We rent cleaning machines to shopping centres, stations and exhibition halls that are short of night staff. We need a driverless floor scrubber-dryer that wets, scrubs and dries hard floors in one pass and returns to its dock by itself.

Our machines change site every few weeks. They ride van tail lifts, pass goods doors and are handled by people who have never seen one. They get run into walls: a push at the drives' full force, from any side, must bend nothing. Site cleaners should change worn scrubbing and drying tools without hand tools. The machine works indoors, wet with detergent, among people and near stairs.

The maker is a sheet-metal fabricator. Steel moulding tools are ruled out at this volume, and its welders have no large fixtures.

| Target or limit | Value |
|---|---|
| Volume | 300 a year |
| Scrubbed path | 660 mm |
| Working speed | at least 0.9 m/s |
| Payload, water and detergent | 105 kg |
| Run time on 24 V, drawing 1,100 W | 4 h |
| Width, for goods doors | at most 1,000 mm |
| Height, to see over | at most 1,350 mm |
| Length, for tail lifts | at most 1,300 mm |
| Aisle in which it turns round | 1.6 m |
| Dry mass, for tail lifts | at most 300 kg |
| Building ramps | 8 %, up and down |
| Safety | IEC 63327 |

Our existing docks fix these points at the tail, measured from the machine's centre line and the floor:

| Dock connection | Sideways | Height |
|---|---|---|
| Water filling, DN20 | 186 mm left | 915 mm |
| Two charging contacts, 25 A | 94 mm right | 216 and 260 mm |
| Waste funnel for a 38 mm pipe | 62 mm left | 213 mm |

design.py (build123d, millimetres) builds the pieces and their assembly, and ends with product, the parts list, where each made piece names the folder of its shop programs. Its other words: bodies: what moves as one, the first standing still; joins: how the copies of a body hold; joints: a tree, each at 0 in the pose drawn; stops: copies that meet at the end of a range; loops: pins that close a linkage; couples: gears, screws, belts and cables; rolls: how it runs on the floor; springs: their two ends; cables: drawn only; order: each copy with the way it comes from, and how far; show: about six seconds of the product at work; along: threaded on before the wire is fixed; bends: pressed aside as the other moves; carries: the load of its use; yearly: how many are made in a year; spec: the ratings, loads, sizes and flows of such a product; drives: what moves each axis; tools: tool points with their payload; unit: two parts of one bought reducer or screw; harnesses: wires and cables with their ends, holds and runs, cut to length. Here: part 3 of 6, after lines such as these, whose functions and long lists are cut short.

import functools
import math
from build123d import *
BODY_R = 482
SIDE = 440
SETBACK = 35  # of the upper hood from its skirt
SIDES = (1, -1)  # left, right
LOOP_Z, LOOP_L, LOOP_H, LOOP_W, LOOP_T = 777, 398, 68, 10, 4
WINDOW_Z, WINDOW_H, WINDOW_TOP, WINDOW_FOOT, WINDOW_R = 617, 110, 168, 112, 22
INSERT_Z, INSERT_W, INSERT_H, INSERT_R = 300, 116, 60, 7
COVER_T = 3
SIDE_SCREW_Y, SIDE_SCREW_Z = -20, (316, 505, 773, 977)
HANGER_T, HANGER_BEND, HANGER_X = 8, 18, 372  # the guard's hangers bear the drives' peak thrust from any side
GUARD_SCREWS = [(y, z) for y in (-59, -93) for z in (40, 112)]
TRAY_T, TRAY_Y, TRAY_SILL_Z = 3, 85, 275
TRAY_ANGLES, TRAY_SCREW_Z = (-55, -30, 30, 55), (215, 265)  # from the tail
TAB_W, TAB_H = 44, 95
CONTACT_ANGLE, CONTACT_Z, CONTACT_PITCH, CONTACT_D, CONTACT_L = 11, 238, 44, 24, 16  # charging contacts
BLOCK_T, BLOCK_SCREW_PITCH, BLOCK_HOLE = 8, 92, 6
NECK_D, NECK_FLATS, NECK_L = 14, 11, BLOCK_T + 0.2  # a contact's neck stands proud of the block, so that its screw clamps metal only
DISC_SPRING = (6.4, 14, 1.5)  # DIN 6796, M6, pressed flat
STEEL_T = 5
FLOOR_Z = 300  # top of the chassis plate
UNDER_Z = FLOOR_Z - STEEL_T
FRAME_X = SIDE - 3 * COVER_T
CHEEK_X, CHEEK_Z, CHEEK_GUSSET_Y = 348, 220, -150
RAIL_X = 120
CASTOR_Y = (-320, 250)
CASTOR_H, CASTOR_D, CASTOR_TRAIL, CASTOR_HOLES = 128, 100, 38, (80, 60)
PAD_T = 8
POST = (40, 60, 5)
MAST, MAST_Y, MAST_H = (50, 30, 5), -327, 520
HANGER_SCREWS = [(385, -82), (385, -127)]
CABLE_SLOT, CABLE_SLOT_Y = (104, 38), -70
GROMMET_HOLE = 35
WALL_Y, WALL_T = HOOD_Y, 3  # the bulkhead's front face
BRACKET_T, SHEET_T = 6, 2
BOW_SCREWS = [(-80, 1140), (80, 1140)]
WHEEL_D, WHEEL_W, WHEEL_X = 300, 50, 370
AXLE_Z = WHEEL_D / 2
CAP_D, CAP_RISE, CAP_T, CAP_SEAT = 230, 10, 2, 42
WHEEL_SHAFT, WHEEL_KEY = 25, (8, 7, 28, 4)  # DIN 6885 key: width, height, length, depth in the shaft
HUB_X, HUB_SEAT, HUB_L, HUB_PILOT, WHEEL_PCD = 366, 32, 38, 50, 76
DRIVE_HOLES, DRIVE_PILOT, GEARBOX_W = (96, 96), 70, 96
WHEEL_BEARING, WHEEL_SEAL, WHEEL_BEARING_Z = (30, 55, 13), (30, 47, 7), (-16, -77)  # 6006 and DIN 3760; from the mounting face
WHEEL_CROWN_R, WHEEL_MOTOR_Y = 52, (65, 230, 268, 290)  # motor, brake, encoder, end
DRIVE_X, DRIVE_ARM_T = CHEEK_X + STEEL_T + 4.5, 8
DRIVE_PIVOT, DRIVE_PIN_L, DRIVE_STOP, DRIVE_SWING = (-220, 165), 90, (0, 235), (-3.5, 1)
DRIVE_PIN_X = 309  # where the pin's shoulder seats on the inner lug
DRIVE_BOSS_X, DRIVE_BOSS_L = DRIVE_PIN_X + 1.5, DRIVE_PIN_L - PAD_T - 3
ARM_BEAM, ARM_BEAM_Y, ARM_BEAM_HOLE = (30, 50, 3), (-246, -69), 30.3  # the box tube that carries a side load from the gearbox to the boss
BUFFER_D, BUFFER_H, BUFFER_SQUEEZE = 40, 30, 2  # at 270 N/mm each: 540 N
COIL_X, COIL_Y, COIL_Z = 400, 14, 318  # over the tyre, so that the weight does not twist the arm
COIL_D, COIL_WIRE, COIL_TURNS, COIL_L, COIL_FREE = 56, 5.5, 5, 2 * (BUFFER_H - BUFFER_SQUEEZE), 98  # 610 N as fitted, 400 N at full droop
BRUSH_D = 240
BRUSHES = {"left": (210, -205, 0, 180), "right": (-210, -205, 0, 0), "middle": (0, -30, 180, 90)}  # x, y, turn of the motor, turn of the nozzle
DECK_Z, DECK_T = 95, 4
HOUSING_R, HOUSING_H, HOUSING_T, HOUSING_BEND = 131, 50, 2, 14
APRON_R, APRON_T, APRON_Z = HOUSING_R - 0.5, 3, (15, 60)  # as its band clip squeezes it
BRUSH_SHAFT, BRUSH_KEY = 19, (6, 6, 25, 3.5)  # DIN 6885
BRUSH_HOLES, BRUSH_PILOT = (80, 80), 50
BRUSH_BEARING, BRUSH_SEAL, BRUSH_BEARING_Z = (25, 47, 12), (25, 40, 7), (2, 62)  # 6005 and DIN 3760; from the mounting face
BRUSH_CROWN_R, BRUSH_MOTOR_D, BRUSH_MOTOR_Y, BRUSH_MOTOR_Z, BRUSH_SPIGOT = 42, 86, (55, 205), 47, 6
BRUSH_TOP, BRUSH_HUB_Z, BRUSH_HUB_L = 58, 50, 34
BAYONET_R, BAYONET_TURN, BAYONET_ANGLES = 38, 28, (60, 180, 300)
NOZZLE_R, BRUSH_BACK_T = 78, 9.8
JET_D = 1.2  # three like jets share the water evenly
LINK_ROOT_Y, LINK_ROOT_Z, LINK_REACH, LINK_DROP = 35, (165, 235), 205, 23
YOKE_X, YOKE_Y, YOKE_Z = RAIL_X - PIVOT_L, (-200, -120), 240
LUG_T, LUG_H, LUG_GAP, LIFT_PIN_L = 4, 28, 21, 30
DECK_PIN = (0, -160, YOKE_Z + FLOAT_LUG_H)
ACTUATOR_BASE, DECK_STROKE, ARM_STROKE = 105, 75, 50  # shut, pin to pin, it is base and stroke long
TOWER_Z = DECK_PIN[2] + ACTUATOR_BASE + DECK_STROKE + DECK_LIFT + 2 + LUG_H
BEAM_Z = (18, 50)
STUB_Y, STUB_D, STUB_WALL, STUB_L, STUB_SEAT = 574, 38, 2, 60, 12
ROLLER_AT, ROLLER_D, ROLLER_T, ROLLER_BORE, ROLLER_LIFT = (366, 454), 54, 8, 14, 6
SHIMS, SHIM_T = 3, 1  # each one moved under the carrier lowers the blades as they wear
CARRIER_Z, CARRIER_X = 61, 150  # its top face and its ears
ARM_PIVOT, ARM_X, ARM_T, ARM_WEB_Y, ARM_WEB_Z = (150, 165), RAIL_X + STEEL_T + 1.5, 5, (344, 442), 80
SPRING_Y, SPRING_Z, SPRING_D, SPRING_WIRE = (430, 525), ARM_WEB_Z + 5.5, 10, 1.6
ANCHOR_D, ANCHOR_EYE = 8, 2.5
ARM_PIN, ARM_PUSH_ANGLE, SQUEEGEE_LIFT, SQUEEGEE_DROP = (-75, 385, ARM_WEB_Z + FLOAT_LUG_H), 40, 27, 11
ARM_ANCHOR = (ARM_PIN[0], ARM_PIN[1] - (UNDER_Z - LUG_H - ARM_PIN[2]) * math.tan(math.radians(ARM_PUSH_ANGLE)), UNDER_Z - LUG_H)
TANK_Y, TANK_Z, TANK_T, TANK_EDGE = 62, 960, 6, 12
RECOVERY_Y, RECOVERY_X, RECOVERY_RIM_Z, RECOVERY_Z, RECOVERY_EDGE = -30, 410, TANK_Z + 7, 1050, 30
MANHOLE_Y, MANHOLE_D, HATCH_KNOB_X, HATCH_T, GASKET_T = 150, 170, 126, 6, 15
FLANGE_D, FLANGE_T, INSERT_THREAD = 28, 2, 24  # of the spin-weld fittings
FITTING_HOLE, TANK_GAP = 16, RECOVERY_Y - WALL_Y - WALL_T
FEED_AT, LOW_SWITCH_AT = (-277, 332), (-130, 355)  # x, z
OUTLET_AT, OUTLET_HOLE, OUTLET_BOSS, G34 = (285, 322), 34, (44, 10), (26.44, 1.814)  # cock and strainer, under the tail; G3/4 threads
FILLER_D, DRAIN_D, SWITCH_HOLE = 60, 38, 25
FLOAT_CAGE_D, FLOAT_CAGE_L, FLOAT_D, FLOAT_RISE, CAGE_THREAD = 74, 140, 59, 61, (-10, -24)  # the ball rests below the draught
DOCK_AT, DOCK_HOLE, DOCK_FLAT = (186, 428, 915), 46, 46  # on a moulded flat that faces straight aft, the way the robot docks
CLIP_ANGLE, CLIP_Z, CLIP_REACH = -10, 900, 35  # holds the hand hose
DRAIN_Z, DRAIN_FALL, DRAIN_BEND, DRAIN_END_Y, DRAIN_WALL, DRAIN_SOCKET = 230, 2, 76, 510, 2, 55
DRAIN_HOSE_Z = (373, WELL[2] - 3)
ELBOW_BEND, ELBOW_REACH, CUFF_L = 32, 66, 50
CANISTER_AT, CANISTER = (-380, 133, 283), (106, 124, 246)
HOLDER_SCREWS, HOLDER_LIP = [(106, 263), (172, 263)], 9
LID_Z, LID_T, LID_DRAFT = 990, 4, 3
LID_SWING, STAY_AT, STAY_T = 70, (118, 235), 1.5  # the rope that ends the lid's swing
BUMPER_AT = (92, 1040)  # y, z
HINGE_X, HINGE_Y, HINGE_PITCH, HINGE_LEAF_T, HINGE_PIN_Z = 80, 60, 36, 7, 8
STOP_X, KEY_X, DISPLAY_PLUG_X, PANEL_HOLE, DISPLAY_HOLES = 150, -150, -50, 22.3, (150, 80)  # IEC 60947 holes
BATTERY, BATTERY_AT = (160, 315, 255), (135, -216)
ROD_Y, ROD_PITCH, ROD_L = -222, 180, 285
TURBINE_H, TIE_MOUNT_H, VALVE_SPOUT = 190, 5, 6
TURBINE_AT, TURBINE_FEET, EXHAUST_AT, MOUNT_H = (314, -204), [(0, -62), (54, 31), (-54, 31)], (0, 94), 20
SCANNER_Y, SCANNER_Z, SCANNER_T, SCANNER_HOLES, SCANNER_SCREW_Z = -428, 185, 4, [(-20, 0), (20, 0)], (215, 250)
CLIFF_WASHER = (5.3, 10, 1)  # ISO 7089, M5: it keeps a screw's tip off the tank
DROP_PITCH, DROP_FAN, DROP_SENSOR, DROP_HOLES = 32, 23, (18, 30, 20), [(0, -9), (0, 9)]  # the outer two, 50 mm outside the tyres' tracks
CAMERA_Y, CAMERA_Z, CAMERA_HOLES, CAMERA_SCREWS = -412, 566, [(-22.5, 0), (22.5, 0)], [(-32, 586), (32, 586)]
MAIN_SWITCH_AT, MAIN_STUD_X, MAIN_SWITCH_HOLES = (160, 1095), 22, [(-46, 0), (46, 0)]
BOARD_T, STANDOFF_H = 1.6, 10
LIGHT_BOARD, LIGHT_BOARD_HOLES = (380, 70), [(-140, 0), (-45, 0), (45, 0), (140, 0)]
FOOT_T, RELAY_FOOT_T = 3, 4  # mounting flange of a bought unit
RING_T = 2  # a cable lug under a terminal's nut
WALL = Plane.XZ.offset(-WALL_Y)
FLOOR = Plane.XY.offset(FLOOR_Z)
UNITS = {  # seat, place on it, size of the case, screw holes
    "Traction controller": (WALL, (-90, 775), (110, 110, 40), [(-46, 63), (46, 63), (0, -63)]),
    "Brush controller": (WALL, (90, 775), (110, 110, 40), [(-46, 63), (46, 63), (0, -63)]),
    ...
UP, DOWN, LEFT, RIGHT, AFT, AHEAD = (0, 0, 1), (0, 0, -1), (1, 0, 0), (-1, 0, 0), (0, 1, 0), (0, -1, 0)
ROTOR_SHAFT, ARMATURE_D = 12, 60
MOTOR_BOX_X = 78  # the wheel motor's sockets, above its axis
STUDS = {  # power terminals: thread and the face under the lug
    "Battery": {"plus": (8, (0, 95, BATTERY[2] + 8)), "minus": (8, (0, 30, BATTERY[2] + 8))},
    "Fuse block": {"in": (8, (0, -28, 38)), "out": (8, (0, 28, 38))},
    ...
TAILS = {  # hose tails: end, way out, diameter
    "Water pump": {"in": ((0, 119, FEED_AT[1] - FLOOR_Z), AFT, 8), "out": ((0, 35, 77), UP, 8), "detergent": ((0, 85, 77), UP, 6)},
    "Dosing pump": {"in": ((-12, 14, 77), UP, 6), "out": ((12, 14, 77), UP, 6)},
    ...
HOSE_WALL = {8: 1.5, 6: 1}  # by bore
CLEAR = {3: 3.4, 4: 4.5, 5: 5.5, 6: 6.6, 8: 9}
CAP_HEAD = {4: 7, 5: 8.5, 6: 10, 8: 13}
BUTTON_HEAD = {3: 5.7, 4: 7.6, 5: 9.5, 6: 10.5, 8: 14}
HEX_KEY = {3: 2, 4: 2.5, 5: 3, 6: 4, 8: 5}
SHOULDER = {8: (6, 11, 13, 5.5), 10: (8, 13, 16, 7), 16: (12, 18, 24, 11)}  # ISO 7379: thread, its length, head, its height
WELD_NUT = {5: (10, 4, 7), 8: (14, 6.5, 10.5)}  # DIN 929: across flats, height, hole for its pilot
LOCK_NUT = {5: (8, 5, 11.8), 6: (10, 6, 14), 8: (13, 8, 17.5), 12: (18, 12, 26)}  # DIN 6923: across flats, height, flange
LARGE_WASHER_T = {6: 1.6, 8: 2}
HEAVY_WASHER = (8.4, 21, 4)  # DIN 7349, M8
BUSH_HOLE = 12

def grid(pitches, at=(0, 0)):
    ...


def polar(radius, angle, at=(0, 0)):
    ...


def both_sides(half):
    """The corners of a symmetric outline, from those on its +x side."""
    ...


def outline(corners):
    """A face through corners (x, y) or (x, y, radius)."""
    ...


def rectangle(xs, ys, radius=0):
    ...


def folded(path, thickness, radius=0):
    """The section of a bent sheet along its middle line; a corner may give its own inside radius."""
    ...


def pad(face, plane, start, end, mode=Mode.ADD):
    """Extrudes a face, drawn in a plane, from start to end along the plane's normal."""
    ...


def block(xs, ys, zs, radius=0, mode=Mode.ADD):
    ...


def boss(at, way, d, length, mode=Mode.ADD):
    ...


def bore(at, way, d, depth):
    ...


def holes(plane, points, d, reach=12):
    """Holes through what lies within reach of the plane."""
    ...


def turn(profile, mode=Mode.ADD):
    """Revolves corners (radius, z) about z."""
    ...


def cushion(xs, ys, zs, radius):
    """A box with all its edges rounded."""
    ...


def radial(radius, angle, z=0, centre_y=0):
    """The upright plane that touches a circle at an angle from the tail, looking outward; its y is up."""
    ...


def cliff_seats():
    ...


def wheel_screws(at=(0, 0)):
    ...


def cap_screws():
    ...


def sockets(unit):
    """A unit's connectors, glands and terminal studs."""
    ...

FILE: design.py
def flange(unit):
    """A unit's foot, with an ear for each screw."""
    _, _, (w, h, _), pattern = UNITS[unit]
    block((-w / 2, w / 2), (-h / 2, h / 2), (0, FOOT_T), 5)
    for x, y in pattern:
        block((min(x, 0.6 * x) - 7, max(x, 0.6 * x) + 7), (min(y, 0.6 * y) - 7, max(y, 0.6 * y) + 7), (0, FOOT_T), 4)
    holes(Plane.XY, pattern, CLEAR[5])


def case(unit, fins=0):
    w, h, d = UNITS[unit][2]
    flange(unit)
    block((-w / 2, w / 2), (-h / 2, h / 2), (FOOT_T, d), 5)
    for k in range(fins):
        x = (k + 1) * w / (fins + 1) - w / 2
        block((x - 4, x + 4), (-h, h), (d - 5, d), mode=Mode.SUBTRACT)
    sockets(unit)


def boxed(unit, fins=0):
    with BuildPart() as box:
        case(unit, fins)
    return box.part


def barb(at, way, d, length=16):
    """A hose tail that ends at `at`."""
    boss(at, -Vector(way), d, length)
    bore(at, -Vector(way), d - 3, length)


def make_traction_controller():
    return boxed("Traction controller")


def make_brush_controller():
    return boxed("Brush controller")


def make_fuse_block():
    return boxed("Fuse block")


def make_contactor():
    return boxed("Contactor")


def make_safety_controller():
    return boxed("Safety controller")


def make_computer():
    return boxed("Computer", fins=12)


def make_antenna():
    return boxed("Antenna")


def make_range_sensor():
    return boxed("Range sensor")


def make_charge_relay():
    with BuildPart() as relay:
        case("Charge relay")
        for at in UNITS["Charge relay"][3]:
            boss((*at, 0), UP, 12, RELAY_FOOT_T)
            holes(Plane.XY, [at], CLEAR[5])
    return relay.part


def make_cliff_sensor():
    with BuildPart() as sensor:
        case("Cliff sensor")
        for side in SIDES:
            bore((side * 6, 0, UNITS["Cliff sensor"][2][2]), DOWN, 8, 1)  # lenses
    return sensor.part


def make_drop_sensor():
    w, l, h = DROP_SENSOR
    with BuildPart() as sensor:
        block((-w / 2, w / 2), (-l / 2, l / 2), (0, h), 2)
        for side in SIDES:
            bore((side * 3.5, -l / 2, h / 2), AFT, 6, 1)  # lenses
        for at in DROP_HOLES:
            bore((*at, 0), UP, 3, 6)
        sockets("Drop sensor")
    return sensor.part


def make_main_switch():
    """It sits behind the bulkhead; its studs come through."""
    with BuildPart() as switch:
        block((-38, 38), (-28, 28), (-43, -WALL_T), 8)
        block((-53, 53), (-8, 8), (-15, -WALL_T), 5)
        for _, (x, y, z) in STUDS["Main switch"].values():
            boss((x, y, z), DOWN, 22, z + WALL_T)
        sockets("Main switch")
        for x, y in MAIN_SWITCH_HOLES:
            bore((x, y, -WALL_T), DOWN, 5, 10)
        bore((0, 0, -43), UP, 20.2, 10)
    return switch.part


def make_main_switch_knob():
    with BuildPart() as knob:
        boss((0, 0, -33), DOWN, 20, 12)
        boss((0, 0, -44), DOWN, 48, 6)
        block((-24, 24), (-6, 6), (-72, -50), 4)
    return knob.part


def make_blue_spot():
    w, _, d = UNITS["Blue spot"][2]
    with BuildPart() as lamp:
        flange("Blue spot")
        boss((0, 0, 0), UP, w - 2, d)
        sockets("Blue spot")
    return lamp.part


def make_blue_lens():
    with BuildPart() as lens:
        turn([(0, 0), (24, 0), (24, 3), (15, 10, 20), (0, 10)])
    return lens.part


def make_water_pump():
    w, h, d = UNITS["Water pump"][2]
    z = FEED_AT[1] - FLOOR_Z
    with BuildPart() as pump:
        flange("Water pump")
        block((-15, 15), (-h / 2, 0), (0, z))
        boss((0, -h / 2, z), AFT, w - 2, h - 30)  # motor
        block((-w / 2, w / 2), (15, h / 2), (0, d), 5)  # head
        boss((0, h / 2, z), AFT, 20, 50)
        boss((0, h / 2 + 30, z), UP, 16, d - z)  # check valve for the detergent
        sockets("Water pump")
        for tail in TAILS["Water pump"].values():
            barb(*tail)
    return pump.part


def make_dosing_pump():
    with BuildPart() as pump:
        case("Dosing pump")
        for tail in TAILS["Dosing pump"].values():
            barb(*tail)
    return pump.part


def make_water_valve():
    with BuildPart() as valve:
        case("Water valve")
        boss((0, 0, 0), UP, 32, 95)  # coil
        barb(*TAILS["Water valve"]["in"])
        boss((0, 0, 0), DOWN, 20, VALVE_SPOUT)
        bore((0, 0, -VALVE_SPOUT), UP, 8, 18)
    return valve.part


def drain_body(unit):
    """A socket for the pipe below, a tail for the hose above."""
    with BuildPart() as body:
        case(unit)
        boss((0, 0, UNITS[unit][2][2]), UP, DRAIN_D, 30)
        bore((0, 0, 0), UP, DRAIN_D + 0.1, DRAIN_SOCKET)
        bore((0, 0, 0), UP, DRAIN_D + 2, 10)
        Hole(DRAIN_D / 2 - 2.5)
    return body.part


def make_drain_valve():
    return drain_body("Drain valve")


def make_drain_socket():
    return drain_body("Drain socket")


def cock(length):
    boss((0, 0, 0), DOWN, G34[0], 14)
    boss((0, 0, 0), UP, 36, length)
    boss((0, 0, 16), LEFT, 10, 26)
    block((24, 29), (-4, 4), (3, 36), 2)


def make_drain_cock():
    with BuildPart() as body:
        cock(45)
        boss((0, 0, 45), UP, 25, 55)  # takes a 25 mm hose
        Hole(19 / 2)
    return body.part


def make_strainer():
    with BuildPart() as body:
        cock(42)
        turn([(0, 42), (22, 42), (22, 98, 8), (0, 98)])  # bowl, which unscrews downward
        bore((0, 0, -14), UP, 16, 106)
        at, way, d = TAILS["Strainer"]["out"]
        barb(at, way, d)
        bore(at, -Vector(way), d - 3, 30)
    return body.part


def make_hose_end():
    """The hand hose's cuff, with its screw plug."""
    r = DRAIN_D / 2 + 4
    with BuildPart() as cuff:
        turn([(r - 5, -CUFF_L / 2), (r, -CUFF_L / 2), (r, 10), (r + 3, 10), (r + 3, 30, 3), (0, 30), (0, 12), (r - 5, 12)])
        block((-18, 18), (-3, 3), (30, 44), 2)
    return cuff.part


def make_hose_clip():
    """Its back lies on z = 0, the hose along y."""
    r = DRAIN_D / 2 + 3.7
    with BuildPart() as clip:
        block((-14, 14), (-10, 10), (0, 16))
        boss((0, -10, CLIP_REACH), AFT, 2 * r + 6, 20)
        bore((0, -10, CLIP_REACH), AFT, 2 * r, 20)
        block((-19, 19), (-10, 10), (CLIP_REACH, 2 * CLIP_REACH), mode=Mode.SUBTRACT)
        bore((0, 0, 5), UP, 16, 20)
        bore((0, 0, 0), UP, CLEAR[8], 5)
    return clip.part


def make_drain_hose():
    with BuildPart() as hose:
        boss((0, 0, 0), UP, DRAIN_D + 8, DRAIN_HOSE_Z[1] - DRAIN_HOSE_Z[0])
        Hole(DRAIN_D / 2 - 0.5)  # as the clips squeeze it
    return hose.part


def hose_clamp(d):
    with BuildPart() as clamp:  # DIN 3017 worm drive
        boss((0, 0, -6), UP, d + 1.4, 12)
        boss((-10, -d / 2 - 4, 0), LEFT, 9, 20)
        Hole(d / 2)
    return clamp.part


def make_drain_clamp():
    return hose_clamp(DRAIN_D + 8)


def make_skirt_clamp():
    return hose_clamp(2 * (APRON_R + APRON_T))


def ear_clip(tail_d):
    d = tail_d + 2 * HOSE_WALL[tail_d]
    with BuildPart() as clip:
        boss((0, 0, 0), DOWN, d, 12)
        boss((0, 0, -3), DOWN, d + 0.6, 7)
        block((0, d / 2 + 3), (-2, 2), (-10, -3), 1)
        Hole(tail_d / 2)
    return clip.part


def make_water_hose_clip():
    return ear_clip(8)


def make_dosing_hose_clip():
    return ear_clip(6)


def nozzle(unit, jet=JET_D):
    with BuildPart() as fitting:
        block((-8, 8), (-8, 8), (0, 20), 3)
        boss((0, 0, 0), DOWN, 8, 14)
        for at, way, d in TAILS[unit].values():
            barb(at, way, d)
            bore(at, -Vector(way), 3, 24)
        bore((0, 0, 15), DOWN, 4, 27)
        bore((0, 0, 0), DOWN, jet, 15)
    return fitting.part


def make_valve_elbow():
    return nozzle("Valve elbow", jet=4)


def make_nozzle():
    return nozzle("Nozzle")


def make_distributor():
    return nozzle("Distributor")


def make_turbine():
    with BuildPart() as turbine:
        turn([(0, 0), (42, 0), (42, 80), (72, 92, 5), (72, 162, 8), (STUB_D / 2, 162), (STUB_D / 2, TURBINE_H), (16, TURBINE_H), (16, 120), (0, 120)])
        for x, y in TURBINE_FEET:
            boss((0.8 * x, 0.8 * y, 0), UP, 46, FOOT_T)
        holes(Plane.XY, TURBINE_FEET, CLEAR[6])
        boss((*EXHAUST_AT, -MOUNT_H - 12), UP, 46, 185)  # silencer
        boss((0, 50, 125), AFT, 36, EXHAUST_AT[1] - 50)
        bore((*EXHAUST_AT, 135), DOWN, 30, 200)
        bore((0, 0, 125), AFT, 24, EXHAUST_AT[1])
        sockets("Turbine")
    return turbine.part


def rubber_mount(d, height, stud, top_stud=0):
    with BuildPart() as mount:
        boss((0, 0, 0), UP, d, height)
        boss((0, 0, -stud[1]), UP, stud[0], stud[1] + height + top_stud)
    return mount.part


def make_turbine_mount():
    return rubber_mount(20, MOUNT_H, (6, 18), 18)


def make_lid_buffer():
    return rubber_mount(BUFFER_D, BUFFER_H, (8, 23))


def make_spring_buffer():
    return rubber_mount(BUFFER_D, BUFFER_H, (8, 10))


def spring_anchor(height):
    """A post with a flat eye, in which the hook bears level with the post's side."""
    r = ANCHOR_D / 2
    with BuildPart() as anchor:
        boss((0, 0, 0), DOWN, 6, 13)
        boss((0, 0, 0), UP, ANCHOR_D, height + 5)
        for side in SIDES:
            block(sorted((side * 1.2, side * r)), (-r, r), (height - 3, height + 3), mode=Mode.SUBTRACT)
        pad(outline([(0, height - 3), (r + 2, height - 3, 2.5), (r + 2, height + 3, 2.5), (0, height + 3)]), Plane.YZ, -1.2, 1.2)
        holes(Plane.YZ, [(r - ANCHOR_EYE / 2, height)], ANCHOR_EYE)
    return anchor.part


def make_arm_spring_stud():
    return spring_anchor(SPRING_Z - ARM_WEB_Z)


def make_carrier_spring_stud():
    return spring_anchor(SPRING_Z - CARRIER_Z)


def make_lid_bumper():
    with BuildPart() as bumper:
        turn([(0, 0), (7, 0), (5, 7, 3), (0, 7)])
    return bumper.part


def make_battery():
    w, l, h = BATTERY
    with BuildPart() as battery:
        block((-w / 2, w / 2), (-l / 2, l / 2), (0, h), 8)
        chamfer(battery.edges().group_by(Axis.Z)[-1], 3)
        chamfer(battery.edges().group_by(Axis.Z)[0], 7)
        for side in SIDES:
            block((-45, 45), sorted((side * (l / 2 - 14), side * l)), (h - 55, h - 25), mode=Mode.SUBTRACT)  # grips
        sockets("Battery")
    return battery.part


def gear_room(bearing, seats, seal, seal_z, crown_r, motor_z):
    """Hollows a gearbox for its shaft, bearings, seal, crown wheel and pinion."""
    for z in seats:
        bore((0, 0, z), UP, *bearing[1:])
    bore((0, 0, seal_z), UP, *seal[1:])
    bore((0, 0, min(seats) - 3), UP, bearing[0] + 6, max(seats) - min(seats) + bearing[2] + 6)
    bore((0, 0, motor_z + math.copysign(13, motor_z)), (0, 0, -motor_z), 2 * crown_r + 4, 39)
    bore((0, 0, motor_z), AFT, ROTOR_SHAFT + 0.1, 2 * crown_r)


def motor_can(ys, z, d):
    boss((0, ys[0], z), AFT, d, ys[1] - ys[0])
    bore((0, ys[0] + 40, z), AFT, ARMATURE_D + 1.5, ys[1] - ys[0] - 54)


def rotor(ys, crown_r, end):
    """Pinion, shaft, armature and commutator along z."""
    r, start, stop = ROTOR_SHAFT / 2, ys[0] + 43, ys[1] - 17
    with BuildPart() as armature:
        turn([(0, crown_r - 16), (8, crown_r - 16), (12, crown_r), (r, crown_r), (r, start), (ARMATURE_D / 2, start, 6), (ARMATURE_D / 2, stop - 20, 6),
              (15, stop - 20), (15, stop), (r, stop), (r, end), (0, end)])
    return armature.part


def crown_wheel(shaft, crown_r):
    """It lies on +z of the pinion's axis."""
    with BuildPart() as wheel:
        turn([(shaft / 2, 14), (crown_r - 20, 14), (crown_r - 16, 8.5), (crown_r, 12.5), (crown_r, 24), (shaft / 2, 24)])
    return wheel.part


def ball_bearing(d, outside, width):
    r, rim, ring = d / 2 + 0.02, outside / 2, (outside - d) / 7
    with BuildPart() as bearing:
        half = [(r, 0), (r + ring, 0), (r + ring, 0.6), (rim - ring, 0.6), (rim - ring, 0), (rim, 0)]
        turn([*half, *((x, width - z) for x, z in reversed(half))])
    return bearing.part


def lip_seal(d, outside, width):
    r, rim = d / 2, outside / 2
    with BuildPart() as seal:
        turn([(r + 1, 0), (rim, 0), (rim, width), (rim - 1.5, width), (rim - 1.5, 1.5), (r + 2.5, 1.5), (r + 2, width - 1), (r - 0.4, width - 2)])  # the lip presses on the shaft
    return seal.part


def make_wheel_gearbox():
    """The output points along +z from the mounting face, x is up and the motor lies along +y."""
    with BuildPart() as gearbox:
        block((-62, 62), (-WHEEL_MOTOR_Y[0], WHEEL_MOTOR_Y[0]), (-GEARBOX_W, 0), 18)
        chamfer(gearbox.edges().group_by(Axis.Z)[0], 6)
        boss((0, 0, 0), UP, DRIVE_PILOT, STEEL_T)
        gear_room(WHEEL_BEARING, WHEEL_BEARING_Z, WHEEL_SEAL, STEEL_T - WHEEL_SEAL[2], WHEEL_CROWN_R, -GEARBOX_W / 2)
        for x, y in grid(DRIVE_HOLES):
            bore((x, y, 0), DOWN, 8, 18)
    return gearbox.part


def make_wheel_motor():
    with BuildPart() as motor:
        motor_can(WHEEL_MOTOR_Y, -GEARBOX_W / 2, 90)
        bore((0, 0, -GEARBOX_W / 2), AFT, ROTOR_SHAFT + 0.1, WHEEL_MOTOR_Y[1])
        block((35, MOTOR_BOX_X + 14), (150, 205), (-78, -18), 4)  # terminal box of motor, brake and encoder
        sockets("Wheel motor")
    return motor.part


def make_wheel_brake():
    _, start, end, _ = WHEEL_MOTOR_Y
    with BuildPart() as brake:
        turn([(ROTOR_SHAFT / 2 + 0.1, start), (42, start), (42, end, 4), (ROTOR_SHAFT / 2 + 0.1, end)])
        boss((38, 0, start + 14), LEFT, 8, 42)  # hand release
    return brake.part


def make_wheel_encoder():
    *_, start, end = WHEEL_MOTOR_Y
    with BuildPart() as encoder:
        turn([(0, start), (28, start), (28, end, 4), (0, end)])
        bore((0, 0, start), UP, ROTOR_SHAFT + 0.2, 16)
    return encoder.part


def make_wheel_rotor():
    return rotor(WHEEL_MOTOR_Y, WHEEL_CROWN_R, WHEEL_MOTOR_Y[2] + 15)


def make_wheel_gear():
    return crown_wheel(WHEEL_BEARING[0], WHEEL_CROWN_R)


def make_wheel_bearing():
    return ball_bearing(*WHEEL_BEARING)


def make_wheel_seal():
    return lip_seal(*WHEEL_SEAL)


def keyed_shaft(collar, journal, d, length, key):
    """An output shaft along +z from its shoulder."""
    with BuildPart() as shaft:
        boss((0, 0, 0), DOWN, collar, journal)
        boss((0, 0, 0), UP, d - 0.02, length - 0.5)
        chamfer(shaft.edges().group_by(Axis.Z)[-1], 0.8)
        with BuildSketch(Plane.YZ.offset(d / 2 - key[3])):
            with Locations((0, length / 2)):
                SlotOverall(key[2], key[0], rotation=90)
        extrude(amount=key[1], mode=Mode.SUBTRACT)
        bore((0, 0, length), DOWN, 8, 22)
    return shaft.part


def parallel_key(d, length, key):
    with BuildPart() as bar:
        with BuildSketch(Plane.YZ.offset(d / 2 - key[3])):
            with Locations((0, length / 2)):
                SlotOverall(key[2], key[0], rotation=90)
        extrude(amount=key[1])
    return bar.part


def make_wheel_shaft():
    return keyed_shaft(WHEEL_BEARING[0], HUB_X - DRIVE_X - WHEEL_BEARING_Z[1], WHEEL_SHAFT, HUB_L, WHEEL_KEY)


def make_wheel_key():
    return parallel_key(WHEEL_SHAFT, HUB_L, WHEEL_KEY)


def make_wheel_centre():
    web = HUB_X + HUB_SEAT - WHEEL_X
    with BuildPart() as centre:
        turn([(HUB_PILOT / 2, web), (112, web, 4), (112, 2), (120, 2), (120, CAP_SEAT), (102, CAP_SEAT), (102, web + 6, 4), (HUB_PILOT / 2, web + 6)])
        with Locations(*wheel_screws()):
            Hole(CLEAR[8] / 2)
        for at in cap_screws():
            bore((*at, CAP_SEAT), DOWN, 4, 11)
    return centre.part


def make_tyre():
    r = WHEEL_D / 2
    with BuildPart() as tyre:
        turn([(120, 0), (r, 0, 9), (r, WHEEL_W, 9), (134, WHEEL_W), (131, WHEEL_W - 3), (120, WHEEL_W - 3)])
    return tyre.part


def make_castor_plate():
    with BuildPart() as plate:
        block((-50, 50), (-42.5, 42.5), (-3, 0), 7.5)
        holes(Plane.XY, grid(CASTOR_HOLES), CLEAR[8])
        turn([(0, -3), (23, -3), (29, -7.5), (6, -7.5), (6, -15.7), (9, -15.7), (6, -18.7), (0, -18.7)])  # upper ball race and king pin
    return plate.part


def make_castor_fork():
    top, axle = -13, CASTOR_D / 2 - CASTOR_H
    with BuildPart() as fork:
        pad(folded(both_sides([(23.5, -CASTOR_H), (23.5, top - 1.5)]), 3, 4), Plane.XZ, -CASTOR_D, CASTOR_D)
        pad(outline([(-32, top), (-32, top - 10), (CASTOR_TRAIL - 6, axle - 14, 12), (CASTOR_TRAIL + 18, axle - 10, 12), (32, top)]), Plane.YZ, -30, 30, Mode.INTERSECT)
        turn([(0, top), (32, top), (29, top + 5), (0, top + 5)])  # lower ball race
        bore((0, 0, 0), DOWN, 12.2, 20)
        boss((-30, CASTOR_TRAIL, axle), LEFT, 10, 60)
        for side in SIDES:
            boss((side * 24.5, CASTOR_TRAIL, axle), (side, 0, 0), 17, 6.5)
    return fork.part


def make_castor_wheel():
    with BuildPart() as wheel:
        half = [(5.1, 21.8), (11, 21.8), (11, 7), (33, 7), (36, 16), (CASTOR_D / 2, 16, 5)]
        turn([*half, *((r, -z, *rest) for r, z, *rest in reversed(half))])
    return wheel.part


def make_brush_gearbox():
    with BuildPart() as gearbox:
        block((-55, 55), (-55, 55), (0, 10), 10)
        block((-50, 50), (-50, 55), (10, 84), 16)
        fillet(gearbox.edges().group_by(Axis.Z)[-1], 6)
        boss((0, 0, 0), DOWN, BRUSH_PILOT, BRUSH_SPIGOT)
        gear_room(BRUSH_BEARING, BRUSH_BEARING_Z, BRUSH_SEAL, -BRUSH_SPIGOT, BRUSH_CROWN_R, BRUSH_MOTOR_Z)
        for x, y in grid(BRUSH_HOLES):
            bore((x, y, 0), UP, 8, 18)
    return gearbox.part


def make_brush_motor():
    end = BRUSH_MOTOR_Y[1]
    with BuildPart() as motor:
        motor_can(BRUSH_MOTOR_Y, BRUSH_MOTOR_Z, BRUSH_MOTOR_D)
        chamfer(motor.edges().group_by(Axis.Y)[-1], 5)
        bore((0, 0, BRUSH_MOTOR_Z), AFT, ROTOR_SHAFT + 0.1, end - 5)
        block((-16, 16), (end - 4, end + 14), (BRUSH_MOTOR_Z - 16, BRUSH_MOTOR_Z + 16), 2)  # terminal box
        sockets("Brush motor")
    return motor.part


def make_brush_rotor():
    return rotor(BRUSH_MOTOR_Y, BRUSH_CROWN_R, BRUSH_MOTOR_Y[1] - 5.2)


def make_brush_gear():
    return crown_wheel(BRUSH_BEARING[0], BRUSH_CROWN_R)


def make_brush_bearing():
    return ball_bearing(*BRUSH_BEARING)


def make_brush_seal():
    return lip_seal(*BRUSH_SEAL)


def make_brush_shaft():
    return keyed_shaft(BRUSH_BEARING[0], DECK_Z + BRUSH_BEARING_Z[1] + BRUSH_BEARING[2] - BRUSH_HUB_Z - BRUSH_HUB_L, BRUSH_SHAFT, BRUSH_HUB_L, BRUSH_KEY)


def make_brush_key():
    return parallel_key(BRUSH_SHAFT, BRUSH_HUB_L, BRUSH_KEY)

def make_brush_back():
    with BuildPart() as back:
        with BuildSketch():
            Circle(BRUSH_D / 2 - 5)
            Circle(20, mode=Mode.SUBTRACT)
            for a in BAYONET_ANGLES:
                SlotArc(Edge.make_three_point_arc(*(polar(BAYONET_R, a - k * BAYONET_TURN / 2) for k in range(3))), 8.3, mode=Mode.SUBTRACT)
                with Locations(polar(BAYONET_R, a - BAYONET_TURN)):
                    Circle(7.2, mode=Mode.SUBTRACT)
            with PolarLocations(NOZZLE_R + 2, 8):
                Circle(5, mode=Mode.SUBTRACT)  # water holes
        extrude(amount=-BRUSH_BACK_T)
        turn([(NOZZLE_R - 12, 0), (NOZZLE_R - 10, -4), (NOZZLE_R + 6, -4), (NOZZLE_R + 6, 0)], Mode.SUBTRACT)  # gutter
        turn([(20, -4), (24, 0), (20, 0)], Mode.SUBTRACT)  # lead-in for the hub's cone
        with Locations(*[(*polar(BAYONET_R, a), -BRUSH_BACK_T) for a in BAYONET_ANGLES]):
            Cone(10.8, 6.8, 1.6, mode=Mode.SUBTRACT)  # a lifted brush rests on the studs' heads in these dimples; a braked spin throws it off
    return back.part


def make_bristles():
    r, top = BRUSH_D / 2, BRUSH_TOP - BRUSH_BACK_T
    with BuildPart() as bristles:
        turn([(NOZZLE_R + 4, top), (NOZZLE_R + 4, 0), (r, 0), (r - 8, top)])
        with PolarLocations(r - 20, 24):
            Box(50, 3, 2 * (top - 5), mode=Mode.SUBTRACT)  # between the rows of tufts
    return bristles.part


def actuator(stroke):
    """The rear pin lies along y at the origin; the rod points along +z."""
    with BuildPart() as housing:
        with BuildSketch(Plane.XY.offset(14)):
            with Locations((-19, 0)):
                SlotCenterToCenter(38, 44)
        extrude(amount=30)
        pad(outline([(-10, 15), (-10, -10, 9.9), (10, -10, 9.9), (10, 15)]), Plane.XZ, -10, 10)
        holes(Plane.XZ, [(0, 0)], 10.2)
        boss((-38, 0, 44), UP, 34, 58)  # motor
        boss((0, 0, 44), UP, 33, ACTUATOR_BASE + stroke - 63)
        bore((0, 0, 42), UP, 20.3, ACTUATOR_BASE + stroke)
        sockets("Deck actuator")
    return housing.part


def actuator_rod(stroke):
    with BuildPart() as rod:
        boss((0, 0, 10), DOWN, 20, ACTUATOR_BASE + stroke - 34)
        chamfer(rod.edges().group_by(Axis.Z)[-1], 2)
        holes(Plane.XZ, [(0, 0)], 10.2)
    return rod.part


def make_deck_actuator():
    return actuator(DECK_STROKE)


def make_deck_rod():
    return actuator_rod(DECK_STROKE)


def make_squeegee_actuator():
    return actuator(ARM_STROKE)


def make_squeegee_rod():
    return actuator_rod(ARM_STROKE)


def flanged_bush(d, outside, length, collar):
    with BuildPart() as bush:
        turn([(d / 2 + 0.04, -1), (collar / 2, -1), (collar / 2, 0), (outside / 2 + 0.04, 0), (outside / 2 + 0.04, length - 1), (d / 2 + 0.04, length - 1)])
    return bush.part


def make_link_bush():
    return flanged_bush(10, BUSH_HOLE, 9, 18)


def make_swing_bush():
    return flanged_bush(16, 18, 12, 24)


def make_arm_bush():
    return flanged_bush(16, 18, 17, 24)


def make_canister():
    w, l, h = CANISTER
    with BuildPart() as can:
        add(cushion((-w / 2, w / 2), (-l / 2, l / 2), (0, h), 22))
        boss((-8, 22, h - 10), UP, 40, 19)  # cap with the suction lance
        add(cushion((1.5 - w / 2, w / 2 - 1.5), (1.5 - l / 2, l / 2 - 1.5), (1.5, h - 1.5), 20.5), mode=Mode.SUBTRACT)
        bore((-8, 22, h + 7.5), DOWN, 34, 24)
        barb(*TAILS["Canister"]["out"], length=19)
    return can.part


def make_tank_insert():
    with BuildPart() as insert:
        boss((0, 0, 0), DOWN, FLANGE_D, FLANGE_T)
        boss((0, 0, 0), DOWN, FITTING_HOLE, FLANGE_T + TANK_T + 1)
        boss((0, 0, 0), DOWN, FITTING_HOLE - 0.5, INSERT_THREAD + 4)
        bore((0, 0, 0), DOWN, 8, INSERT_THREAD)
    return insert.part


def make_tank_boss():
    with BuildPart() as insert:
        boss((0, 0, 0), UP, 32, TANK_GAP)
        boss((0, 0, 0), DOWN, FITTING_HOLE, INSERT_THREAD + 4 - TANK_GAP)
        bore((0, 0, TANK_GAP), DOWN, 8, INSERT_THREAD)
    return insert.part


def weld_fitting(hole, collar, d, length, way):
    """A spin-welded flange on a tank's wall, with a tail along +z."""
    boss((0, 0, 0), DOWN, hole, TANK_T)
    boss((0, 0, 0), UP, collar, 3)
    boss((0, 0, 0), UP, d, length)
    Hole(way / 2)


def make_outlet_boss():
    with BuildPart() as socket:
        weld_fitting(OUTLET_HOLE, OUTLET_BOSS[0], *OUTLET_BOSS, G34[0])
    return socket.part


def make_drain_spigot():
    with BuildPart() as spigot:
        weld_fitting(DRAIN_D, 50, DRAIN_D, 35, DRAIN_D - 5)
    return spigot.part


def make_filler_neck():
    with BuildPart() as neck:
        weld_fitting(FILLER_D, 80, FILLER_D, 22, 42)
    return neck.part


def make_filler_cap():
    with BuildPart() as cap:
        boss((0, 0, 6), UP, FILLER_D + 10, 20)
        fillet(cap.edges().group_by(Axis.Z)[-1], 3)
        bore((0, 0, 6), UP, FILLER_D, 16)
        Hole(5 / 2)  # vent
    return cap.part


def make_dock_coupling():
    with BuildPart() as coupling:
        boss((0, 0, 0), DOWN, DOCK_HOLE - 2, 80)  # shroud of the float valve
        weld_fitting(DOCK_HOLE, 60, 32, 24, 20)
    return coupling.part


def make_switch_boss():
    with BuildPart() as socket:
        boss((0, 0, 0), DOWN, SWITCH_HOLE, TANK_T)
        boss((0, 0, 0), UP, 40, FOOT_T)
        Hole(16 / 2)
    return socket.part


def float_switch(length):
    with BuildPart() as switch:
        turn([(0, 10), (12, 10), (12, 0), (8, 0), (8, -10), (4, -10), (4, 30 - length), (7, 30 - length), (7, -length), (0, -length)])
        sockets("Level switch")
    return switch.part


def make_level_switch():
    return float_switch(65)


def make_full_switch():
    return float_switch(90)  # it trips before the ball shuts off the air


def hose_elbow(tail=-16):
    """Flanged; it rises along z and leaves along +y."""
    with BuildPart() as bend:
        with BuildLine(Plane.YZ):
            FilletPolyline((0, tail), (0, ELBOW_BEND + 3), (ELBOW_REACH, ELBOW_BEND + 3), radius=ELBOW_BEND - 2)
        with BuildSketch(Plane.XY.offset(tail)):
            Circle(STUB_D / 2)
            Circle(STUB_D / 2 - 2.5, mode=Mode.SUBTRACT)
        sweep()
        turn([(STUB_D / 2 - 1, 0), (32, 0), (32, 3), (STUB_D / 2 - 1, 3)])
    return bend.part


def make_hose_cuff():
    with BuildPart() as cuff:
        boss((0, 0, -CUFF_L / 2), UP, STUB_D + 8, CUFF_L)
        chamfer(cuff.edges().filter_by(GeomType.CIRCLE), 1.5)
        Hole(STUB_D / 2 - 1)
    return cuff.part


def make_air_elbow():
    return hose_elbow(CAGE_THREAD[1])


def make_overflow_elbow():
    return hose_elbow()


def make_inlet_elbow():
    return hose_elbow()


def make_float_cage():
    """It screws onto the air elbow's tail by hand, through the manhole."""
    r, (top, neck) = FLOAT_CAGE_D / 2, CAGE_THREAD
    with BuildPart() as cage:
        turn([(STUB_D / 2, top), (r, top, 2), (r, -FLOAT_CAGE_L), (4, -FLOAT_CAGE_L), (4, 1.27 - FLOAT_CAGE_L), (r - 1, 1.27 - FLOAT_CAGE_L), (r - 1, top - 3),
              (STUB_D / 2 + 3, top - 3), (STUB_D / 2 + 3, neck), (STUB_D / 2, neck)])
        with Locations((0, 0, (neck - FLOAT_CAGE_L) / 2)), PolarLocations(r, 24):
            Box(10, 2, FLOAT_CAGE_L + neck - 12, mode=Mode.SUBTRACT)  # finer than the gap round the ball
    return cage.part


def make_float_ball():
    with BuildPart() as ball:
        Sphere(FLOAT_D / 2)
    return ball.part


def make_debris_basket():
    r = MANHOLE_D / 2
    with BuildPart() as basket:
        turn([(r + 7, 1), (r + 7, 0), (r - 1, 0), (r - 10, -110), (0, -110), (0, -109), (r - 11, -109), (r - 2, 1)])
        with Locations((0, 0, -70)), PolarLocations(r - 10, 18):
            Box(40, 6, 100, mode=Mode.SUBTRACT)
    return basket.part


def laser_scanner(unit):
    with BuildPart() as scanner:
        block((-30, 30), (-30, 30), (-50, 0), 6)
        turn([(0, -50), (28, -50), (22, -90, 4), (0, -90)])  # optics, hanging into the gap
        for x, y in SCANNER_HOLES:
            bore((x, y, 0), DOWN, 5, 10)
        sockets(unit)
    return scanner.part


def make_scanner():
    return laser_scanner("Scanner")


def make_rear_scanner():
    return laser_scanner("Rear scanner")


def make_camera():
    with BuildPart() as camera:
        pad(rectangle((-45, 45), (0, 25), 8), Plane.XZ, -12, 12)
        for x in (-25, 0, 25):
            bore((x, -12, 12.5), AFT, 9, 1)
        for x, y in CAMERA_HOLES:
            bore((x, y, 0), UP, 3, 6)
        sockets("Camera")
    return camera.part


def make_display():
    with BuildPart() as display:
        block((-95, 95), (-60, 60), (0, 14), 10)
        block((-78, 78), (-45, 45), (13, 14), 2, Mode.SUBTRACT)
        for x, y in grid(DISPLAY_HOLES):
            bore((x, y, 0), UP, 5, 10)
        sockets("Display")
    return display.part


def make_stop_button():
    with BuildPart() as body:
        turn([(0, 11), (14.75, 11, 1.2), (14.75, 0), (11, 0), (11, -13), (0, -13)])
        bore((0, 0, 11), DOWN, 18.3, 6)
    return body.part


def make_stop_head():
    with BuildPart() as head:
        turn([(0, 39), (20, 39, 9), (20, 20, 1.5), (9, 20), (9, 10.2), (0, 10.2)])
    return head.part


def make_key_switch():
    with BuildPart() as body:
        turn([(0, 9), (15, 9, 1.5), (15, 0), (11, 0), (11, -13), (0, -13)])
        bore((0, 0, 9), DOWN, 19.3, 7)
    return body.part


def make_key():
    with BuildPart() as lock:
        boss((0, 0, 2), UP, 19, 8.5)
        pad(outline(both_sides([(4, 9), (4, 22), (12, 22, 6), (12, 42, 7)])), Plane.YZ, -1, 1)
    return lock.part


def switch_block():
    """The fixing ring and the contact blocks behind a 22 mm operator."""
    with BuildPart() as contacts:
        boss((0, 0, -LID_T), DOWN, 29, 12)
        block((-15, 15), (-19, 19), (-47, -13), 2)
        bore((0, 0, 0), DOWN, 22, 15)
    return contacts.part


def make_stop_contacts():
    return switch_block()


def make_key_contacts():
    return switch_block()


def hinge_leaf(side, xs):
    """A leaf of the 60 x 60 torque hinge; its pin lies along x."""
    block((-30, 30), sorted((side * 8.3, side * 30)), (0, HINGE_LEAF_T), 2)
    block(xs, sorted((0, side * 11)), (0, HINGE_LEAF_T))
    boss((xs[0], 0, HINGE_PIN_Z), LEFT, 2 * HINGE_PIN_Z - 0.2, xs[1] - xs[0])
    with Locations(*[(s * HINGE_PITCH / 2, side * HINGE_PITCH / 2, HINGE_LEAF_T) for s in SIDES]):
        CounterSinkHole(3.2, 6.72, counter_sink_angle=90)


def make_hinge_fixed_leaf():
    with BuildPart() as leaf:
        hinge_leaf(-1, (-30, 7))
        boss((0, 0, HINGE_PIN_Z), LEFT, 8, 29.5)
    return leaf.part


def make_hinge_moving_leaf():
    with BuildPart() as leaf:
        hinge_leaf(1, (7.2, 30))
        bore((0, 0, HINGE_PIN_Z), LEFT, 8.06, 30)
    return leaf.part


def stay_eye(d):
    """A rope's swaged eye; its sleeve rises at 45 degrees along +x."""
    with BuildPart() as eye:
        boss((0, 0, 0), UP, d + 10, STAY_T)
        block((0, 14), (-4, 4), (0, STAY_T))
        boss((12, 0, STAY_T + 0.5), (1, 0, 1), 5, 16)
        Hole(CLEAR[d] / 2)
    return eye.part


def make_upper_stay_eye():
    return stay_eye(5)


def make_lower_stay_eye():
    return stay_eye(8)


def grommet(length, width, panel):
    with BuildPart() as ring:
        for extra, zs, mode in ((6, (0, 2), Mode.ADD), (0, (-panel, 0), Mode.ADD), (3, (-panel - 2, -panel), Mode.ADD), (-6, (-panel - 2, 2), Mode.SUBTRACT)):
            with BuildSketch(Plane.XY.offset(zs[0])):
                SlotOverall(length + extra, width + extra) if length > width else Circle((width + extra) / 2)
            extrude(amount=zs[1] - zs[0], mode=mode)
    return ring.part


def make_slot_grommet():
    return grommet(*CABLE_SLOT, STEEL_T)


def make_floor_grommet():
    return grommet(GROMMET_HOLE, GROMMET_HOLE, STEEL_T)


def make_wall_grommet():
    return grommet(GROMMET_HOLE, GROMMET_HOLE, WALL_T)


def make_tie_mount():
    with BuildPart() as mount:
        block((-9, 9), (-9, 9), (0, 1.5), 2)
        block((-5, 5), (-4, 4), (1.5, TIE_MOUNT_H))
        block((-2.6, 2.6), (-4, 4), (1.5, TIE_MOUNT_H - 1.5), mode=Mode.SUBTRACT)
    return mount.part


# Standard fasteners

def hex_socket(top, key, depth):
    pad(outline([polar(key / math.sqrt(3), 60 * k) for k in range(6)]), Plane.XY, top - depth, top, Mode.SUBTRACT)


@functools.cache
def screw(standard, d, length):
    r = d / 2
    if standard == "ISO4762":
        top, head = d, [(r, 0), (CAP_HEAD[d] / 2, 0), (CAP_HEAD[d] / 2, d)]
    elif standard == "ISO7380":
        top, head = 0.55 * d, [(r, 0), (BUTTON_HEAD[d] / 2, 0), (BUTTON_HEAD[d] / 2, 0.1 * d), (0.4 * BUTTON_HEAD[d], 0.36 * d), (0.42 * d, 0.55 * d)]
    else:
        top, head = 0, [(r, -0.62 * d), (1.12 * d, 0)]
    with BuildPart() as fastener:
        turn([(0, -length), (r - 0.1 * d, -length), (r, 0.1 * d - length), *head, (0, top)])
        hex_socket(top, HEX_KEY[d], 0.35 * d)
    return fastener.part


@functools.cache
def shoulder_screw(d, length):
    thread, run, head, height = SHOULDER[d]
    with BuildPart() as fastener:
        turn([(0, -run), (thread / 2, -run), (thread / 2, 0), (d / 2, 0), (d / 2, length), (head / 2, length), (head / 2, length + height), (0, length + height)])
        hex_socket(length + height, d / 2, 0.6 * height)
    return fastener.part


@functools.cache
def lock_nut(d):
    flats, height, flange_d = LOCK_NUT[d]
    with BuildPart() as nut:
        with BuildSketch():
            RegularPolygon(flats / 2, 6, major_radius=False)
        extrude(amount=height)
        turn([(0, 0), (flange_d / 2, 0), (flange_d / 2, 0.15 * d), (0, 0.6 * d)])
        Hole(d / 2)
    return nut.part


@functools.cache
def star_knob(stud):
    with BuildPart() as knob:
        with BuildSketch(Plane.XY.offset(2)) as star:
            Circle(20)
            with PolarLocations(22.4, 7):
                Circle(6, mode=Mode.SUBTRACT)
            fillet(star.vertices(), 2.4)
        extrude(amount=11)
        turn([(0, -stud), (4, -stud), (4, 0), (8, 0), (9, 18, 3), (0, 18)])
    return knob.part


@functools.cache
def weld_nut(d):
    flats, height, hole = WELD_NUT[d]
    with BuildPart() as nut:
        with BuildSketch():
            RegularPolygon(flats / 2, 6, major_radius=False)
        extrude(amount=height)
        boss((0, 0, 0), DOWN, hole - 0.1, 0.7)
        Hole(d / 2)
    return nut.part


def large_washer(d):
    with BuildPart() as washer:  # ISO 7093
        boss((0, 0, 0), UP, 3 * d, LARGE_WASHER_T[d])
        Hole(d / 2 + 0.2)
    return washer.part


def make_blade_shim():
    with BuildPart() as shim:  # DIN 988
        boss((0, 0, 0), UP, 14, SHIM_T)
        Hole(8.1 / 2)
    return shim.part


def make_knob_washer():
    return large_washer(8)


def flat_washer(hole, d, thickness):
    with BuildPart() as washer:
        boss((0, 0, 0), UP, d, thickness)
        Hole(hole / 2)
    return washer.part


def make_tank_washer():
    return flat_washer(*HEAVY_WASHER)


def make_cliff_washer():
    return flat_washer(*CLIFF_WASHER)


def make_contact_spring_washer():
    return flat_washer(*DISC_SPRING)


def make_contact_washer():
    return large_washer(6)


def make_battery_rod():
    with BuildPart() as rod:
        boss((0, 0, 0), DOWN, 6, ROD_L)
    return rod.part


def make_standoff():
    with BuildPart() as standoff:
        with BuildSketch():
            RegularPolygon(5.5 / 2, 6, major_radius=False)
        extrude(amount=STANDOFF_H)
        boss((0, 0, 0), DOWN, 3, 6)
        bore((0, 0, STANDOFF_H), DOWN, 3, 7)
    return standoff.part


# Where the copies stand; left before right, front before rear

def seat(at, way=UP, x=None):
    return Plane(at, x_dir=x, z_dir=way).location


def on(plane, points, lift=0, under=False):
    """Seats on a plane; those under it look the other way."""
    return [plane.offset(lift).location * Pos(*p) * Rot(180 * under, 0, 0) for p in points]


def flanks(x, points, outward=1):
    """Seats on the planes at +x and -x, for points (y, z)."""
    return [seat((side * x, y, z), (side * outward, 0, 0), (0, 0, -side)) for side in SIDES for y, z in points]


def paired(x, y=0, z=0):
    return [Pos(side * x, y, z) for side in SIDES]


def at_brushes(z, way=UP, points=((0, 0),)):
    return [seat((x + u, y + v, z), way, LEFT) for x, y, *_ in BRUSHES.values() for u, v in points]


def at_ports(*groups):
    return [seat(at, out) for group in groups for at, out, _ in group]


def clevis(pin, way):
    return [seat(Vector(pin) + (side * (LUG_GAP + LUG_T) / 2, 0, 0), way, LEFT) for side in SIDES]


AXLE = [(0, AXLE_Z)]
GEAR_X = DRIVE_X - GEARBOX_W / 2
LINK_X = YOKE_X + 1.5
LINK_ROOTS = [(LINK_ROOT_Y, z) for z in LINK_ROOT_Z]
LINK_TIPS = [(y - LINK_REACH, z - LINK_DROP) for y, z in LINK_ROOTS]
TOWER_PIN = (*DECK_PIN[:2], TOWER_Z - LUG_H)
ARM_PUSH = (Vector(ARM_PIN) - ARM_ANCHOR).normalized()
LIFT_PINS = [TOWER_PIN, ARM_ANCHOR, DECK_PIN, ARM_PIN]
CARRIER_UNDER = CARRIER_Z - STEEL_T
ROLLER_TOP = BEAM_Z[1] + ROLLER_LIFT + ROLLER_T + 0.3
HOUSING_Z = DECK_Z - DECK_T - HOUSING_T
HATCH_Z = RECOVERY_Z + TANK_GAP  # it stops on its bosses, with the foam squeezed by a third
NOZZLES = [Pos(*polar(NOZZLE_R, nozzle, (x, y)), DECK_Z) for x, y, _, nozzle in BRUSHES.values()]
BRUSH_DRIVES = [Pos(x, y, DECK_Z) * Rot(Z=motor) for x, y, motor, _ in BRUSHES.values()]
CASTORS = [Pos(0, y, CASTOR_H) for y in CASTOR_Y]
CONTACT_SEAT = radial(BODY_R - TRAY_T - 0.35, CONTACT_ANGLE, CONTACT_Z)
CONTACTS = [(0, s * CONTACT_PITCH / 2) for s in SIDES]
CLIP_SEAT = radial(BODY_R + TANK_GAP, CLIP_ANGLE, CLIP_Z)
CUFFED = ["Air elbow", "Turbine", "Suction stub", "Inlet elbow"]
LIGHT_SCREWS = [(x, LOOP_Z + z) for x, z in LIGHT_BOARD_HOLES]
BUMPER_X = SIDE - (BUMPER_AT[1] - LID_Z) * math.tan(math.radians(LID_DRAFT))

PLACES = {
    **{name: [Location()] for name in (
        "Hood", "Face", "Top bow", "Bow bracket", "Guard", "Left hanger", "Right hanger", "Rear tray", "Canister holder", "Chassis plate", "Bulkhead", "Lift tower",
        "Left flap bracket", "Right flap bracket", "Deck plate", "Deck yoke", "Squeegee beam", "Squeegee carrier", "Squeegee arm", "Fresh tank", "Recovery tank", "Lid",
        "Sensor panel", "Camera bracket", "Scanner bracket", "Rear scanner bracket", "Electronics cover", "Seam seal", "Safety edge", "Drip roof", "Canister stop",
        "Left wheel arm", "Right wheel arm", "Left spring seat", "Right spring seat", "Drop bracket")},
    **{name: on(plane, [at]) if at else cliff_seats() for name, (plane, at, _, _) in UNITS.items()},
    # Hood and outer steel
    **{name: [Pos(0, SETBACK, LOOP_Z)] for name in ("Light loop", "Loop centre", "Diffuser")},
    "Camera window": [Pos(0, SETBACK, WINDOW_Z)],
    "Range window": [Pos(0, 0, INSERT_Z)],
    "Hood rail": paired(SIDE - 1.5 * COVER_T),
    "Left upright": [Pos(SIDE - COVER_T / 2)],
    "Right upright": [Pos(COVER_T / 2 - SIDE)],
    "Side screw": flanks(SIDE, [(SIDE_SCREW_Y, z) for z in SIDE_SCREW_Z]),
    "Weld nut": flanks(FRAME_X, [(SIDE_SCREW_Y, z) for z in SIDE_SCREW_Z], -1),
    "Bow screw": on(WALL, BOW_SCREWS),
    "Guard screw": flanks(SIDE, GUARD_SCREWS),
    "Hanger screw": on(FLOOR, [(side * x, y) for side in SIDES for x, y in HANGER_SCREWS], HANGER_T),
    "Hanger nut": on(FLOOR, [(side * x, y) for side in SIDES for x, y in HANGER_SCREWS], -STEEL_T, under=True),
    "Tray tab": [radial(math.sqrt((BODY_R - TRAY_T) ** 2 - TAB_W ** 2 / 4), a, UNDER_Z).location for a in TRAY_ANGLES],
    "Tray screw": [radial(BODY_R, a, z).location for a in TRAY_ANGLES for z in TRAY_SCREW_Z],
    "Contact block": [CONTACT_SEAT.location],
    "Charging contact": on(CONTACT_SEAT, CONTACTS, -NECK_L),
    "Contact washer": on(CONTACT_SEAT, CONTACTS, -NECK_L, under=True),
    "Contact spring washer": on(CONTACT_SEAT, CONTACTS, -NECK_L - LARGE_WASHER_T[6] - RING_T, under=True),
    "Contact screw": on(CONTACT_SEAT, CONTACTS, -NECK_L - LARGE_WASHER_T[6] - RING_T - DISC_SPRING[2], under=True),
    "Block screw": on(radial(BODY_R, CONTACT_ANGLE, CONTACT_Z), [(0, s * BLOCK_SCREW_PITCH / 2) for s in SIDES]),
    "Block nut": on(CONTACT_SEAT, [(0, s * BLOCK_SCREW_PITCH / 2) for s in SIDES], -BLOCK_T, under=True),
    "Holder screw": flanks(CHEEK_X + STEEL_T + SHEET_T, HOLDER_SCREWS)[2:],
    "Canister": [Pos(*CANISTER_AT)],
    # Chassis
    "Wheel cheek": paired(CHEEK_X + STEEL_T / 2),
    "Cheek gusset": [place * Rot(Z=180 * k) for k, place in enumerate(paired(CHEEK_X, CHEEK_GUSSET_Y, UNDER_Z))],
    "Hanger gusset": [place * Rot(Z=180 * k) for k, place in enumerate(paired(CHEEK_X + STEEL_T, CHEEK_GUSSET_Y, UNDER_Z))],
    "Pivot lug": paired(DRIVE_PIN_X + DRIVE_PIN_L - PAD_T / 2),
    "Inner pivot lug": paired(DRIVE_PIN_X - PAD_T / 2),
    "Chassis rail": paired(RAIL_X + STEEL_T / 2),
    "Front rib": [Pos(0, CASTOR_Y[0] + (POST[1] + STEEL_T) / 2, UNDER_Z)],
    "Rear rib": [Pos(0, CASTOR_Y[1] - (POST[1] + STEEL_T) / 2, UNDER_Z)],
    "Castor post": [place * Pos(Z=PAD_T) * Rot(Z=180 * k) for k, place in enumerate(CASTORS)],
    "Castor gusset": [Pos(0, CASTOR_Y[1] + POST[1] / 2, UNDER_Z)],
    "Castor pad": CASTORS,
    "Sensor mast": [Pos(0, MAST_Y, FLOOR_Z)],
    "Battery stop": [place for s in SIDES for place in paired(BATTERY_AT[0], BATTERY_AT[1] + s * (BATTERY[1] + STEEL_T + 1) / 2, FLOOR_Z)],
    "Lift lug": [*clevis(TOWER_PIN, DOWN), *clevis(ARM_ANCHOR, DOWN)],
    # Wheels
    **dict.fromkeys(["Castor plate", "Castor fork"], CASTORS),
    "Castor wheel": [seat((0, y + CASTOR_TRAIL, CASTOR_D / 2), LEFT) for y in CASTOR_Y],
    "Castor screw": [seat((*p, CASTOR_H - FOOT_T), DOWN) for y in CASTOR_Y for p in grid(CASTOR_HOLES, (0, y))],
    "Arm beam": [seat((side * (DRIVE_X - ARM_BEAM[0] / 2), ARM_BEAM_Y[0], DRIVE_PIVOT[1]), AFT, LEFT) for side in SIDES],
    "Arm boss": flanks(DRIVE_BOSS_X, [DRIVE_PIVOT]),
    "Arm bush": [place * end for place in flanks(DRIVE_BOSS_X, [DRIVE_PIVOT]) for end in (Location(), seat((0, 0, DRIVE_BOSS_L), DOWN))],
    "Arm pin": flanks(DRIVE_PIN_X, [DRIVE_PIVOT]),
    "Arm nut": flanks(DRIVE_PIN_X - PAD_T, [DRIVE_PIVOT], -1),
    "Droop stop": flanks(CHEEK_X + STEEL_T, [DRIVE_STOP]),
    "Droop nut": flanks(CHEEK_X, [DRIVE_STOP], -1),
    "Wheel spring": paired(COIL_X, COIL_Y, COIL_Z),
    "Spring buffer": [seat((side * COIL_X, COIL_Y, z), way) for z, way in ((COIL_Z, UP), (COIL_Z + COIL_L, DOWN)) for side in SIDES],
    "Wheel gearbox": flanks(DRIVE_X, AXLE),
